**Background**

Cell culture and tissue laboratories must take clumps and debris out of a suspension before they count, sort or culture the cells. They need a sterile, single-use cell strainer: a small sieve with a finger grip that sits in the mouth of an open 50 mL conical tube. We make moulded disposable labware and expect to sell 2,000,000 a year.

**Goals**

- Pass particles under 100 µm and hold back larger ones, with no way round the sieve.
- Hold at least 5 mL when filled from above.
- Drain by gravity alone, and go on draining after clumps have settled.
- Let gloved fingers or forceps carry it without touching the sieving surface. The grip must reach at least 8 mm past the tube's outside.
- Stand empty on a bench without the sieving surface touching it.
- Show its grade by colour: 100 µm is yellow.

**Constraints**

- Tube: bore 27 to 28 mm depending on make, outside 29.3 mm at the mouth. The strainer must drop in under its own weight and come out as freely.
- It may reach at most 15 mm below the rim, to stay clear of the filtrate.
- Loads: 10 N from a blunt pestle, 8 mm or more across, on the sieve; 10 N from a finger anywhere on the grip while the rest is held.
- Mass: 2 g at most.
- Environment: 4 to 40 °C, water-based buffers, an occasional spray of ethanol. It is sterilised by gamma rays in its sealed bag and discarded after one use.
- Cost: €0.10 or less each, before bagging and sterilising.
- Our clean room allows no adhesives. Our presses drive at most two side actions per mould.

## Design

**What the tube leaves me**

The smallest bore is 27 mm, and the strainer has to fall in by its own weight, so I make the body 25.7 mm across. That leaves 0.65 mm a side for air and filtrate. Inside a wall of about 1 mm the bore is about 23.7 mm, or 441 mm² in area. Five millilitres then stand 11.3 mm high. I give the inside 12.8 mm from floor to brim, which holds about 5.6 mL. The whole strainer is 14.6 mm high and reaches 12.4 mm below the rim.

**A floor that clogs needs walls that sieve**

A flat sieve across the mouth is the simplest layout, but clumps settle on exactly the surface that has to drain. I choose a basket with a mesh floor and mesh sides. The floor opening is 21 mm, or 346 mm². Four windows of about 16 by 8.6 mm add some 550 mm². They start 1.1 mm above the floor, so when the floor blocks, the level rises and they take over.

The mesh could be one piece pressed into a cup. Its blank would measure about 144 mm round the edge and have to gather into a 76 mm girth, which means pleats or distorted openings. Two flat pieces avoid this: a disc for the floor and a band rolled into a sleeve for the sides.

**Cloth that survives the melt**

Both pieces are plain-woven nylon 66 monofilament, 0.1 mm thick, with 60 µm threads and 100 µm openings. The openings make up (100/160)², or 39%, of the surface. Woven steel would cost more. Polypropylene cloth would soften as the frame is moulded round it, whereas nylon 66 melts at about 260 °C, above the usual polypropylene melt.

**Closing the edges without glue**

Adhesive is ruled out. Two snapped rings could clamp the cloth, but they need a second mould and an assembly step for every strainer. I injection-mould one frame round both pieces instead. The plastic hardly bonds to nylon, but it runs through the weave and freezes round the threads.

The sleeve stands on the disc and is buried about 1 mm deep in the bottom ring and in the collar. A ledge covers its lower edge inside. At the top, a bead 0.2 mm deep closes over it. The bead strips off the core at 0.2/11.9, or 1.7%, of stretch. The sleeve's 1.5 mm welded lap lies inside a rib 2.9 mm wide, so the seam is never in a window.

The disc is 24.6 mm across, with at least 0.6 mm of plastic above and below its edge. Four blunt ears centre it in the cavity. They touch at points only, so the melt can run round the rest of the edge.

**Four ribs, because there are two slides**

The windows need side actions, and I have two. Three ribs at 120° would have faces that trap a slide. Four parallel-sided ribs at 90° let both slides draw straight out and meet on the ribs in line with the grip. Rib flanks have 1° of draft, and sills and lintels slope by 0.2 mm.

Inside, each rib stands about 0.8 mm proud of the bore to back the cloth, and ends in a slope just under the mouth. The inner ribs and the bore have 0.5° of draft for the core. The rib opposite the grip also has a small outside pad, 0.5 mm thick, which I count when checking the fit in the tube.

**A grip that does not cost a wide flange**

A round flange reaching 8 mm past the tube all round would be 45 mm across. At a mean 1.6 mm thick it weighs about 1.65 g, and with the basket some 2.3 g, which is over the limit. A teardrop puts material only where fingers pinch: 31.5 mm wide, 41 mm long, with a tip of 7 mm radius.

The flange is 1.7 mm thick at the collar and drafted to 1.5 mm at the tip. A 10 N push at the very tip bends it over 11.7 mm: 117 N·mm on 25.5 × 1.7²/6 = 12.3 mm³ gives a mean of about 10 MPa. The stress peaks in the middle, where the collar is nearest. Polypropylene yields at 25 MPa or more.

**Letting the air out**

Filtrate can only enter the tube if air leaves. A wet 100 µm opening holds back about 4 × 0.072/0.0001 = 2.9 kPa, while the liquid head is only 0.13 kPa, so air cannot escape through the mesh. A flat flange could seal on a wet rim. Four half-round stand-offs under the flange hold it 0.5 mm clear and leave about 40 mm² for air.

**Shrinkage and the bench**

The frame shrinks 1.6% as it cools and the cloth does not. The floor goes slack and can bag by 21 × √(3 × 0.0163/8) = 1.64 mm. I therefore set its underside 1.7 mm above the foot. A higher floor would cost volume or depth. The foot's outer edge is rounded to 1 mm to lead into the tube.

**Where a pestle's push goes**

With the slack taken up, the cloth slopes 1.5 mm over the 6.5 mm from an 8 mm pestle to the ledge. At the pestle's edge, 10 N over 25 mm pulls at about 1.8 N/mm. With 6.25 threads per millimetre, that is roughly 100 MPa in each thread. Drawn nylon monofilament bears several times as much.

From the floor the load passes through ring, ribs, collar, flange and stand-offs to the rim. Each rib has over 4 mm² of section, so even one rib taking the whole 10 N sees under 2.5 MPa of direct tension.

**Materials and making**

The frame is yellow medical polypropylene, in a grade that bears gamma rays; ordinary grades turn brittle. It costs less than polycarbonate and tolerates ethanol. Cloth and granulate are bought, and there are no other bought parts.

At two million a year, both cloth pieces are cut on steel-rule dies. The band is rolled hot on a mandrel and lap-welded ultrasonically. The frame is moulded on a vertical press, where the cloth can be laid in.

**Order of assembly**

1. Cut the disc; cut, roll and weld the sleeve.
2. Drop the disc into the cavity, and push the sleeve on the core with its seam opposite the grip.
3. Close the mould and both slides, and inject the frame.
4. Draw the slides, strip the frame off the core and trim the gate.
5. Inspect against a backlight, bag and irradiate.

**Check against the brief**

- *Sieving at 100 µm with no way round:* to be tested. The cloth has 100 µm openings and its edges are buried, though the tip of an ear may show at the ring's outer face. The lock depends on the melt filling the weave.
- *Volume, 5 mL:* met, about 5.6 mL to the brim.
- *Draining, also after clogging:* to be tested. The windows and the air gap provide for it.
- *Grip, 8 mm past the tube:* met, 9.9 mm centred and 9.3 mm when pushed fully back in a 28 mm bore.
- *Clear of the bench:* to be tested. The worked margin is only 0.06 mm, which a shrinkage just over 1.7% uses up, so the floor must go higher before release; the depth limit leaves 2.6 mm for that.
- *Colour:* met, yellow.
- *Free fit in the tube:* met. It measures 26.2 mm across the pad, in a 27 mm bore.
- *Depth, 15 mm:* met, 12.4 mm.
- *Pestle, 10 N:* to be tested; about 100 MPa in the threads.
- *Finger on the grip, 10 N:* to be tested; a mean of about 10 MPa at the root, with a higher peak, which I have yet to work out and set against the lower yield at 40 °C.
- *Mass, 2 g:* met, about 1.4 g.
- *Temperature, buffers, ethanol and gamma:* the materials are chosen for them; to be tested after irradiation.
- *Cost, €0.10:* not costed, so not shown; cloth, press time and the laying-in by hand or robot have to be priced. One moulding, no assembly afterwards, flat-cut cloth and the teardrop flange serve it.
- *No adhesive, two side actions:* met.

Some weak spots stay open. The windows wrinkle a little. The outer end of the lap has only 0.34 mm of rib over it where the pad does not reach, and the disc's ears end almost at the ring's outer face. Pushed fully aside in a 28 mm bore, one stand-off can slip off the rim and let the flange dip there; the gap stays open on the other side. The stand-offs must therefore reach further out, and trial mouldings must show the lap's end covered.

design.py (build123d, millimetres) builds the pieces and their assembly, and ends with product, the parts list, where each made piece names the folder of its shop programs. Its other words: bodies: what moves as one, the first standing still; joins: how the copies of a body hold; order: each copy with the way it comes from, and how far; carries: the load of its use; yearly: how many are made in a year; spec: the ratings, loads, sizes and flows of such a product.

FILE: design.py
"""Cell strainer, 100 µm: a polypropylene frame moulded round two pieces of nylon mesh."""
from math import cos, degrees, radians, sqrt, tan

from build123d import *


HEIGHT = 14.6
DRAFT = 1  # degrees
CORE_DRAFT = 0.5  # degrees, of the bore and the inner ribs
EDGE_R = 0.3
SHRINKAGE = 0.016  # of the polypropylene

# Flange: an oval back, two flank arcs and a round tip
FLANGE_T = 1.7
FLANGE_W = 31.5
BACK = 16.4
FLANK_R = 29
TIP_R = 7
ROOT_R = 0.4  # blends under the flange and inside the foot

# A stand-off over each rib holds the flange clear of the tube's rim, so that the air gets out
TUBE_D = 29.3  # 50 mL conical tube
VENT_GAP = 0.5

# Basket
BASKET_D = 25.7
MOUTH_D = 24.4
MOUTH_R = 0.5
BORE_D = 23.8  # at the lintels
BEAD_T = 0.2  # the collar closes over the sleeve's top edge with a bead that strips off the core
BEAD_RAMP = 45  # degrees
FLOOR_D = 21
LEDGE_T = 0.6  # over the disc, and as much under it
FOOT_BORE_D = 23
FOOT_R = 1  # leads into the tube
SILL_Z = 2.9
LINTEL_Z = 11.5
SILL_FALL = 0.2  # the sills shed liquid and free the slides; the lintels slope alike

# Ribs
RIBS = 4
RIB_W = 2.9
INNER_RIB_W = 2.5
INNER_RIB_T = 0.85
INNER_RIB_TOP = 13.6
INNER_RIB_SLOPE = 25  # degrees
SPLAY_T = 0.3  # below the collar, an inner rib's root splays out to the outer rib's width
SPLAY = 35  # degrees

# Pad on the rib opposite the handle
PAD_T = 0.5
PAD_H = 3.2
PAD_W = 1.5

# Mesh: nylon 66 monofilament with 60 µm threads and 100 µm openings; drawn as plain fabric
# Both pieces are drawn as they go into the mould; the shrinking frame then pulls them in 0.2 a side and slackens them
MESH_T = 0.1
SLEEVE_H = 10.8  # it stands on the disc, and runs 1.1 into ring and collar
LAP = 1.5  # of the sleeve's ultrasonic seam
ROLL = 353  # degrees; from there the band climbs on to its own start
DISC_D = 24.6
DISC_Z = 1.7  # so high that the slack floor stays off a bench
EARS = 4  # blunt corners that centre the disc in the cavity of the mould
EAR_ANGLE = 16  # degrees from a corner to where its flanks meet the round edge

SLEEVE_Z = DISC_Z + MESH_T
RING_Z = SILL_Z - SILL_FALL
FLANGE_Z = HEIGHT - FLANGE_T
SEAT_Z = FLANGE_Z - VENT_GAP
SILL_BORE_D = BORE_D - 2 * (LINTEL_Z - SILL_Z) * tan(radians(CORE_DRAFT))
SLEEVE_D = round((SILL_BORE_D + BORE_D) / 2 / (1 - SHRINKAGE), 1)  # it seats halfway up the draft of the mould's core
FLAP = SLEEVE_D / 2 * tan(radians(360 - ROLL)) + LAP
FLANK_Y = FLANGE_W / 2 - FLANK_R
TIP_X = sqrt((FLANK_R - TIP_R) ** 2 - FLANK_Y**2)
LENGTH = BACK + TIP_X + TIP_R
DISC_AT = Location((0, 0, DISC_Z))
SLEEVE_AT = Location((0, 0, SLEEVE_Z), (0, 0, 180 - degrees(LAP / SLEEVE_D)))  # the lap lies in the rib with the pad
UPRIGHT = (Align.CENTER, Align.CENTER, Align.MIN)


def disc_corners():
    """A polygon round the disc, as (x, y, radius): corners that are rounded to its edge, and between them the ears."""
    corners = []
    for start in range(0, 360, 360 // EARS):
        for turn, half_angle, radius in ((0, 180 / EARS - EAR_ANGLE, DISC_D / 2), (180 / EARS, EAR_ANGLE, 0)):
            corner = Vector(DISC_D / 2 / cos(radians(half_angle)), 0).rotate(Axis.Z, start + turn)
            corners.append((corner.X, corner.Y, radius))
    return corners


def make_floor_mesh():
    corners = disc_corners()
    with BuildPart() as disc:
        with BuildSketch() as outline:
            Polygon([(x, y) for x, y, _ in corners], align=None)
            fillet([outline.vertices().sort_by_distance((x, y))[0] for x, y, radius in corners if radius], DISC_D / 2)
        extrude(amount=MESH_T)
    return disc.part


def make_side_mesh():
    # A band rolled into a sleeve; its lapping end is drawn straight, where the welding horn lays it flat
    with BuildPart() as sleeve:
        with BuildSketch(Plane.XZ) as section:
            with Locations((SLEEVE_D / 2, 0)):
                Rectangle(MESH_T, SLEEVE_H, align=Align.MIN)
        revolve(axis=Axis.Z, revolution_arc=ROLL)
        extrude(section.sketch.rotate(Axis.Z, ROLL), amount=-FLAP)
    return sleeve.part


def placed_meshes():
    return [SLEEVE_AT * make_side_mesh(), DISC_AT * make_floor_mesh()]


def windows():
    """A groove through the wall of the basket, less the outer ribs."""
    outer, bore = BASKET_D / 2, BORE_D / 2
    with BuildPart() as openings:
        with BuildSketch(Plane.XZ):
            Polygon((SILL_BORE_D / 2, SILL_Z), (outer, RING_Z), (outer, LINTEL_Z + SILL_FALL), (bore, LINTEL_Z), align=None)
        revolve(axis=Axis.Z)
        with BuildSketch():
            with PolarLocations(bore, RIBS):
                Trapezoid(RIB_W, BASKET_D - FOOT_BORE_D, 90 - DRAFT, rotation=-90)
        extrude(amount=HEIGHT, mode=Mode.SUBTRACT)
    return openings.part


def inner_rib():
    """Backs the sleeve, from the ledge to a rounded slope just under the mouth."""
    with BuildPart() as rib:
        with BuildSketch(Plane.XY.offset(SLEEVE_Z)):
            with Locations((BORE_D / 2, 0)):
                Rectangle(2 * INNER_RIB_T, INNER_RIB_W)
        extrude(amount=HEIGHT, taper=CORE_DRAFT)
        split(bisect_by=Plane((BORE_D / 2, 0, INNER_RIB_TOP)).rotated((0, -INNER_RIB_SLOPE, 0)), keep=Keep.BOTTOM)
        above_foot = rib.edges().filter_by_position(Axis.Z, SILL_Z, HEIGHT)
        fillet(above_foot.filter_by_position(Axis.X, 0, MOUTH_D / 2), EDGE_R)
        with BuildSketch(Plane.XY.offset(SLEEVE_Z)):
            with Locations((BORE_D / 2, 0)):
                Trapezoid(INNER_RIB_W + 4 * SPLAY_T / tan(radians(SPLAY)), 2 * SPLAY_T, SPLAY, rotation=90)
        extrude(amount=SLEEVE_H, taper=CORE_DRAFT)
    return rib.part


def standoff():
    """A half-round ridge along the underside of the flange, from the collar out to the tube's edge."""
    reach = (TUBE_D - BASKET_D) / 2
    with BuildPart() as ridge:
        with BuildSketch(Plane.XZ):
            SlotCenterPoint((reach / 2, 0), (reach, 0), 2 * VENT_GAP)
            split(bisect_by=Plane.XZ)
        revolve(axis=Axis.X)
    return Location((BASKET_D / 2, 0, FLANGE_Z), (0, -DRAFT, 0)) * ridge.part


def moulding():
    """The frame as the steel shapes it, with no room left for the cloth."""
    outer, mouth, bore, floor, foot = (d / 2 for d in (BASKET_D, MOUTH_D, BORE_D, FLOOR_D, FOOT_BORE_D))
    lean = tan(radians(DRAFT))
    heel, ledge, bead, soffit = outer - RING_Z * lean, floor + LEDGE_T * lean, bore - BEAD_T, DISC_Z - LEDGE_T
    with BuildPart() as frame:
        # Basket and flange plate: up the outside, down the bore, and back under the ledge
        with BuildSketch(Plane.XZ) as profile:
            Polygon((foot + soffit * lean, 0), (heel, 0), (outer, RING_Z), (outer, FLANGE_Z),
                    (LENGTH, FLANGE_Z + (LENGTH - outer) * lean), (LENGTH, HEIGHT), (mouth, HEIGHT),
                    (bead, SLEEVE_Z + SLEEVE_H), (bead, LINTEL_Z + BEAD_T / tan(radians(BEAD_RAMP))), (bore, LINTEL_Z),
                    (SILL_BORE_D / 2, SILL_Z), (ledge, SLEEVE_Z + LEDGE_T), (floor, SLEEVE_Z),
                    (floor, DISC_Z), (ledge, soffit), (foot, soffit), align=None)
            blends = {(heel, 0): FOOT_R, (outer, FLANGE_Z): ROOT_R, (mouth, HEIGHT): MOUTH_R, (foot, soffit): ROOT_R}
            for corner, radius in blends.items():
                fillet(profile.vertices().sort_by_distance(corner)[0], radius)
        revolve(axis=Axis.Z)

        # Teardrop outline, with the edges of its two large faces softened
        with BuildSketch():
            with BuildLine():
                tangent = Vector(TIP_X, 0) + Vector(TIP_X, -FLANK_Y).normalized() * TIP_R
                EllipticalCenterArc((0, 0), BACK, FLANGE_W / 2, start_angle=90, arc_size=180)
                mirror(RadiusArc((0, FLANGE_W / 2), tangent, FLANK_R), Plane.XZ)
                RadiusArc(tangent, (tangent.X, -tangent.Y), TIP_R)
            make_face()
        extrude(amount=HEIGHT, mode=Mode.INTERSECT)
        plate = frame.faces().filter_by_position(Axis.Z, FLANGE_Z, HEIGHT + 1).sort_by(SortBy.AREA)[-2:]
        fillet([edge for face in plate for edge in face.outer_wire().edges()], EDGE_R)

        # Ribs, stand-offs and windows
        with PolarLocations(0, RIBS):
            add(inner_rib())
            add(standoff())
        add(windows(), mode=Mode.SUBTRACT)

        # Pad
        with BuildPart() as pad:
            with Locations((-outer, 0, SILL_Z)):
                Box(2 * PAD_T, PAD_W, PAD_H, align=UPRIGHT)
            fillet(pad.faces().sort_by(Axis.X)[0].edges(), EDGE_R)
    return frame.part


def make_frame():
    with BuildPart() as frame:
        add(moulding())
        # Room for the cloth: the melt runs through its weave and locks it; drawn as plain slots
        add(placed_meshes(), mode=Mode.SUBTRACT)
    return frame.part


COPIES = ["Frame-1", "Side mesh-1", "Floor mesh-1"]
TUBE = "50 mL conical tube"
TAB = [TIP_X + 2, 0, HEIGHT - FLANGE_T / 2]  # where finger and thumb pinch, clear of the tube
DRY, WET = 0.014, 0.02  # N: its weight, and with residue

product = {
    "name": "Cell strainer, 100 µm, for 50 mL conical tubes",
    "yearly": 2000000,
    "pieces": {
        "Frame": {"folder": "frame", "material": "PP medical", "finish": "#e6d93f plastic"},  # a grade that bears gamma rays
        "Side mesh": {"folder": "side_mesh", "material": "fabric", "finish": "clear white fabric"},  # translucent nylon 66 mesh
        "Floor mesh": {"folder": "floor_mesh", "material": "fabric", "finish": "clear white fabric"},  # translucent nylon 66 mesh
    },
    "bodies": {"strainer": COPIES},
    "joins": [["Frame-1", "Side mesh-1", "overmould"], ["Frame-1", "Floor mesh-1", "overmould"]],
    "order": [{"put": ["Floor mesh-1"]},
              {"put": ["Side mesh-1"], "from": [0, 0, 1], "travel": 15},
              {"put": ["Frame-1"], "from": [0, 0, 1], "travel": 15}],
    "carries": [{"on": ["Floor mesh-1"], "newtons": 10}],  # a pestle
    "spec": {
        "size": [LENGTH, FLANGE_W, HEIGHT],
        "grams": 1.4,
        "mates": [],  # it hangs loosely in a tube's mouth, whose bore differs by make and follows no standard
        "wetted": COPIES,
        "meets": ["water", "ethanol"],
        "range_c": [4, 40],
        "loads": [{"on": "Frame-1", "newtons": 10, "way": [0, 0, -1], "at": TAB}],  # a finger on the tab, with the basket held
        # By gravity, under 13 mm of liquid at most, through the openings of the weave, which are not drawn
        "flows": [{"of": "water", "bar": 0.0013, "in": [0, 0, SEAT_Z], "out": [0, 0, DISC_Z / 2]}],
        "acts": [
            {"act": "lift", "mate": "bench", "from": 0, "to": 20, "grip": "Frame-1", "at": TAB,
             "by": ["weight"], "curve": [[0, 0], [0.5, DRY], [20, DRY]], "source": "worked"},
            {"act": "set in tube", "mate": TUBE, "from": 0, "to": SEAT_Z, "grip": "Frame-1", "at": TAB, "hold": TUBE,
             "by": ["weight", "stand-offs on the rim"], "curve": [[0, -DRY], [SEAT_Z - 0.1, -DRY], [SEAT_Z, 0]], "source": "worked"},
            {"act": "press with pestle", "mate": "blunt pestle", "from": 0, "to": 1.9, "grip": "Floor mesh-1", "at": [0, 0, SLEEVE_Z], "hold": "Frame-1",  # the tube is held too
             "by": ["slack, then stretch of the cloth"], "curve": [[0, 0], [1.5, 0.05], [1.7, 2], [1.9, 5]], "source": "worked"},
            {"act": "take out of tube", "mate": TUBE, "from": 0, "to": 15, "grip": "Frame-1", "at": TAB, "hold": TUBE,
             "by": ["weight", "residue"], "curve": [[0, 0], [0.2, WET], [15, WET]], "source": "worked"},
        ],
    },
}

if __name__ == "__main__":
    assembly = Compound(children=[
        Location() * make_frame(),  # Frame-1
        SLEEVE_AT * make_side_mesh(),  # Side mesh-1
        DISC_AT * make_floor_mesh(),  # Floor mesh-1
    ])
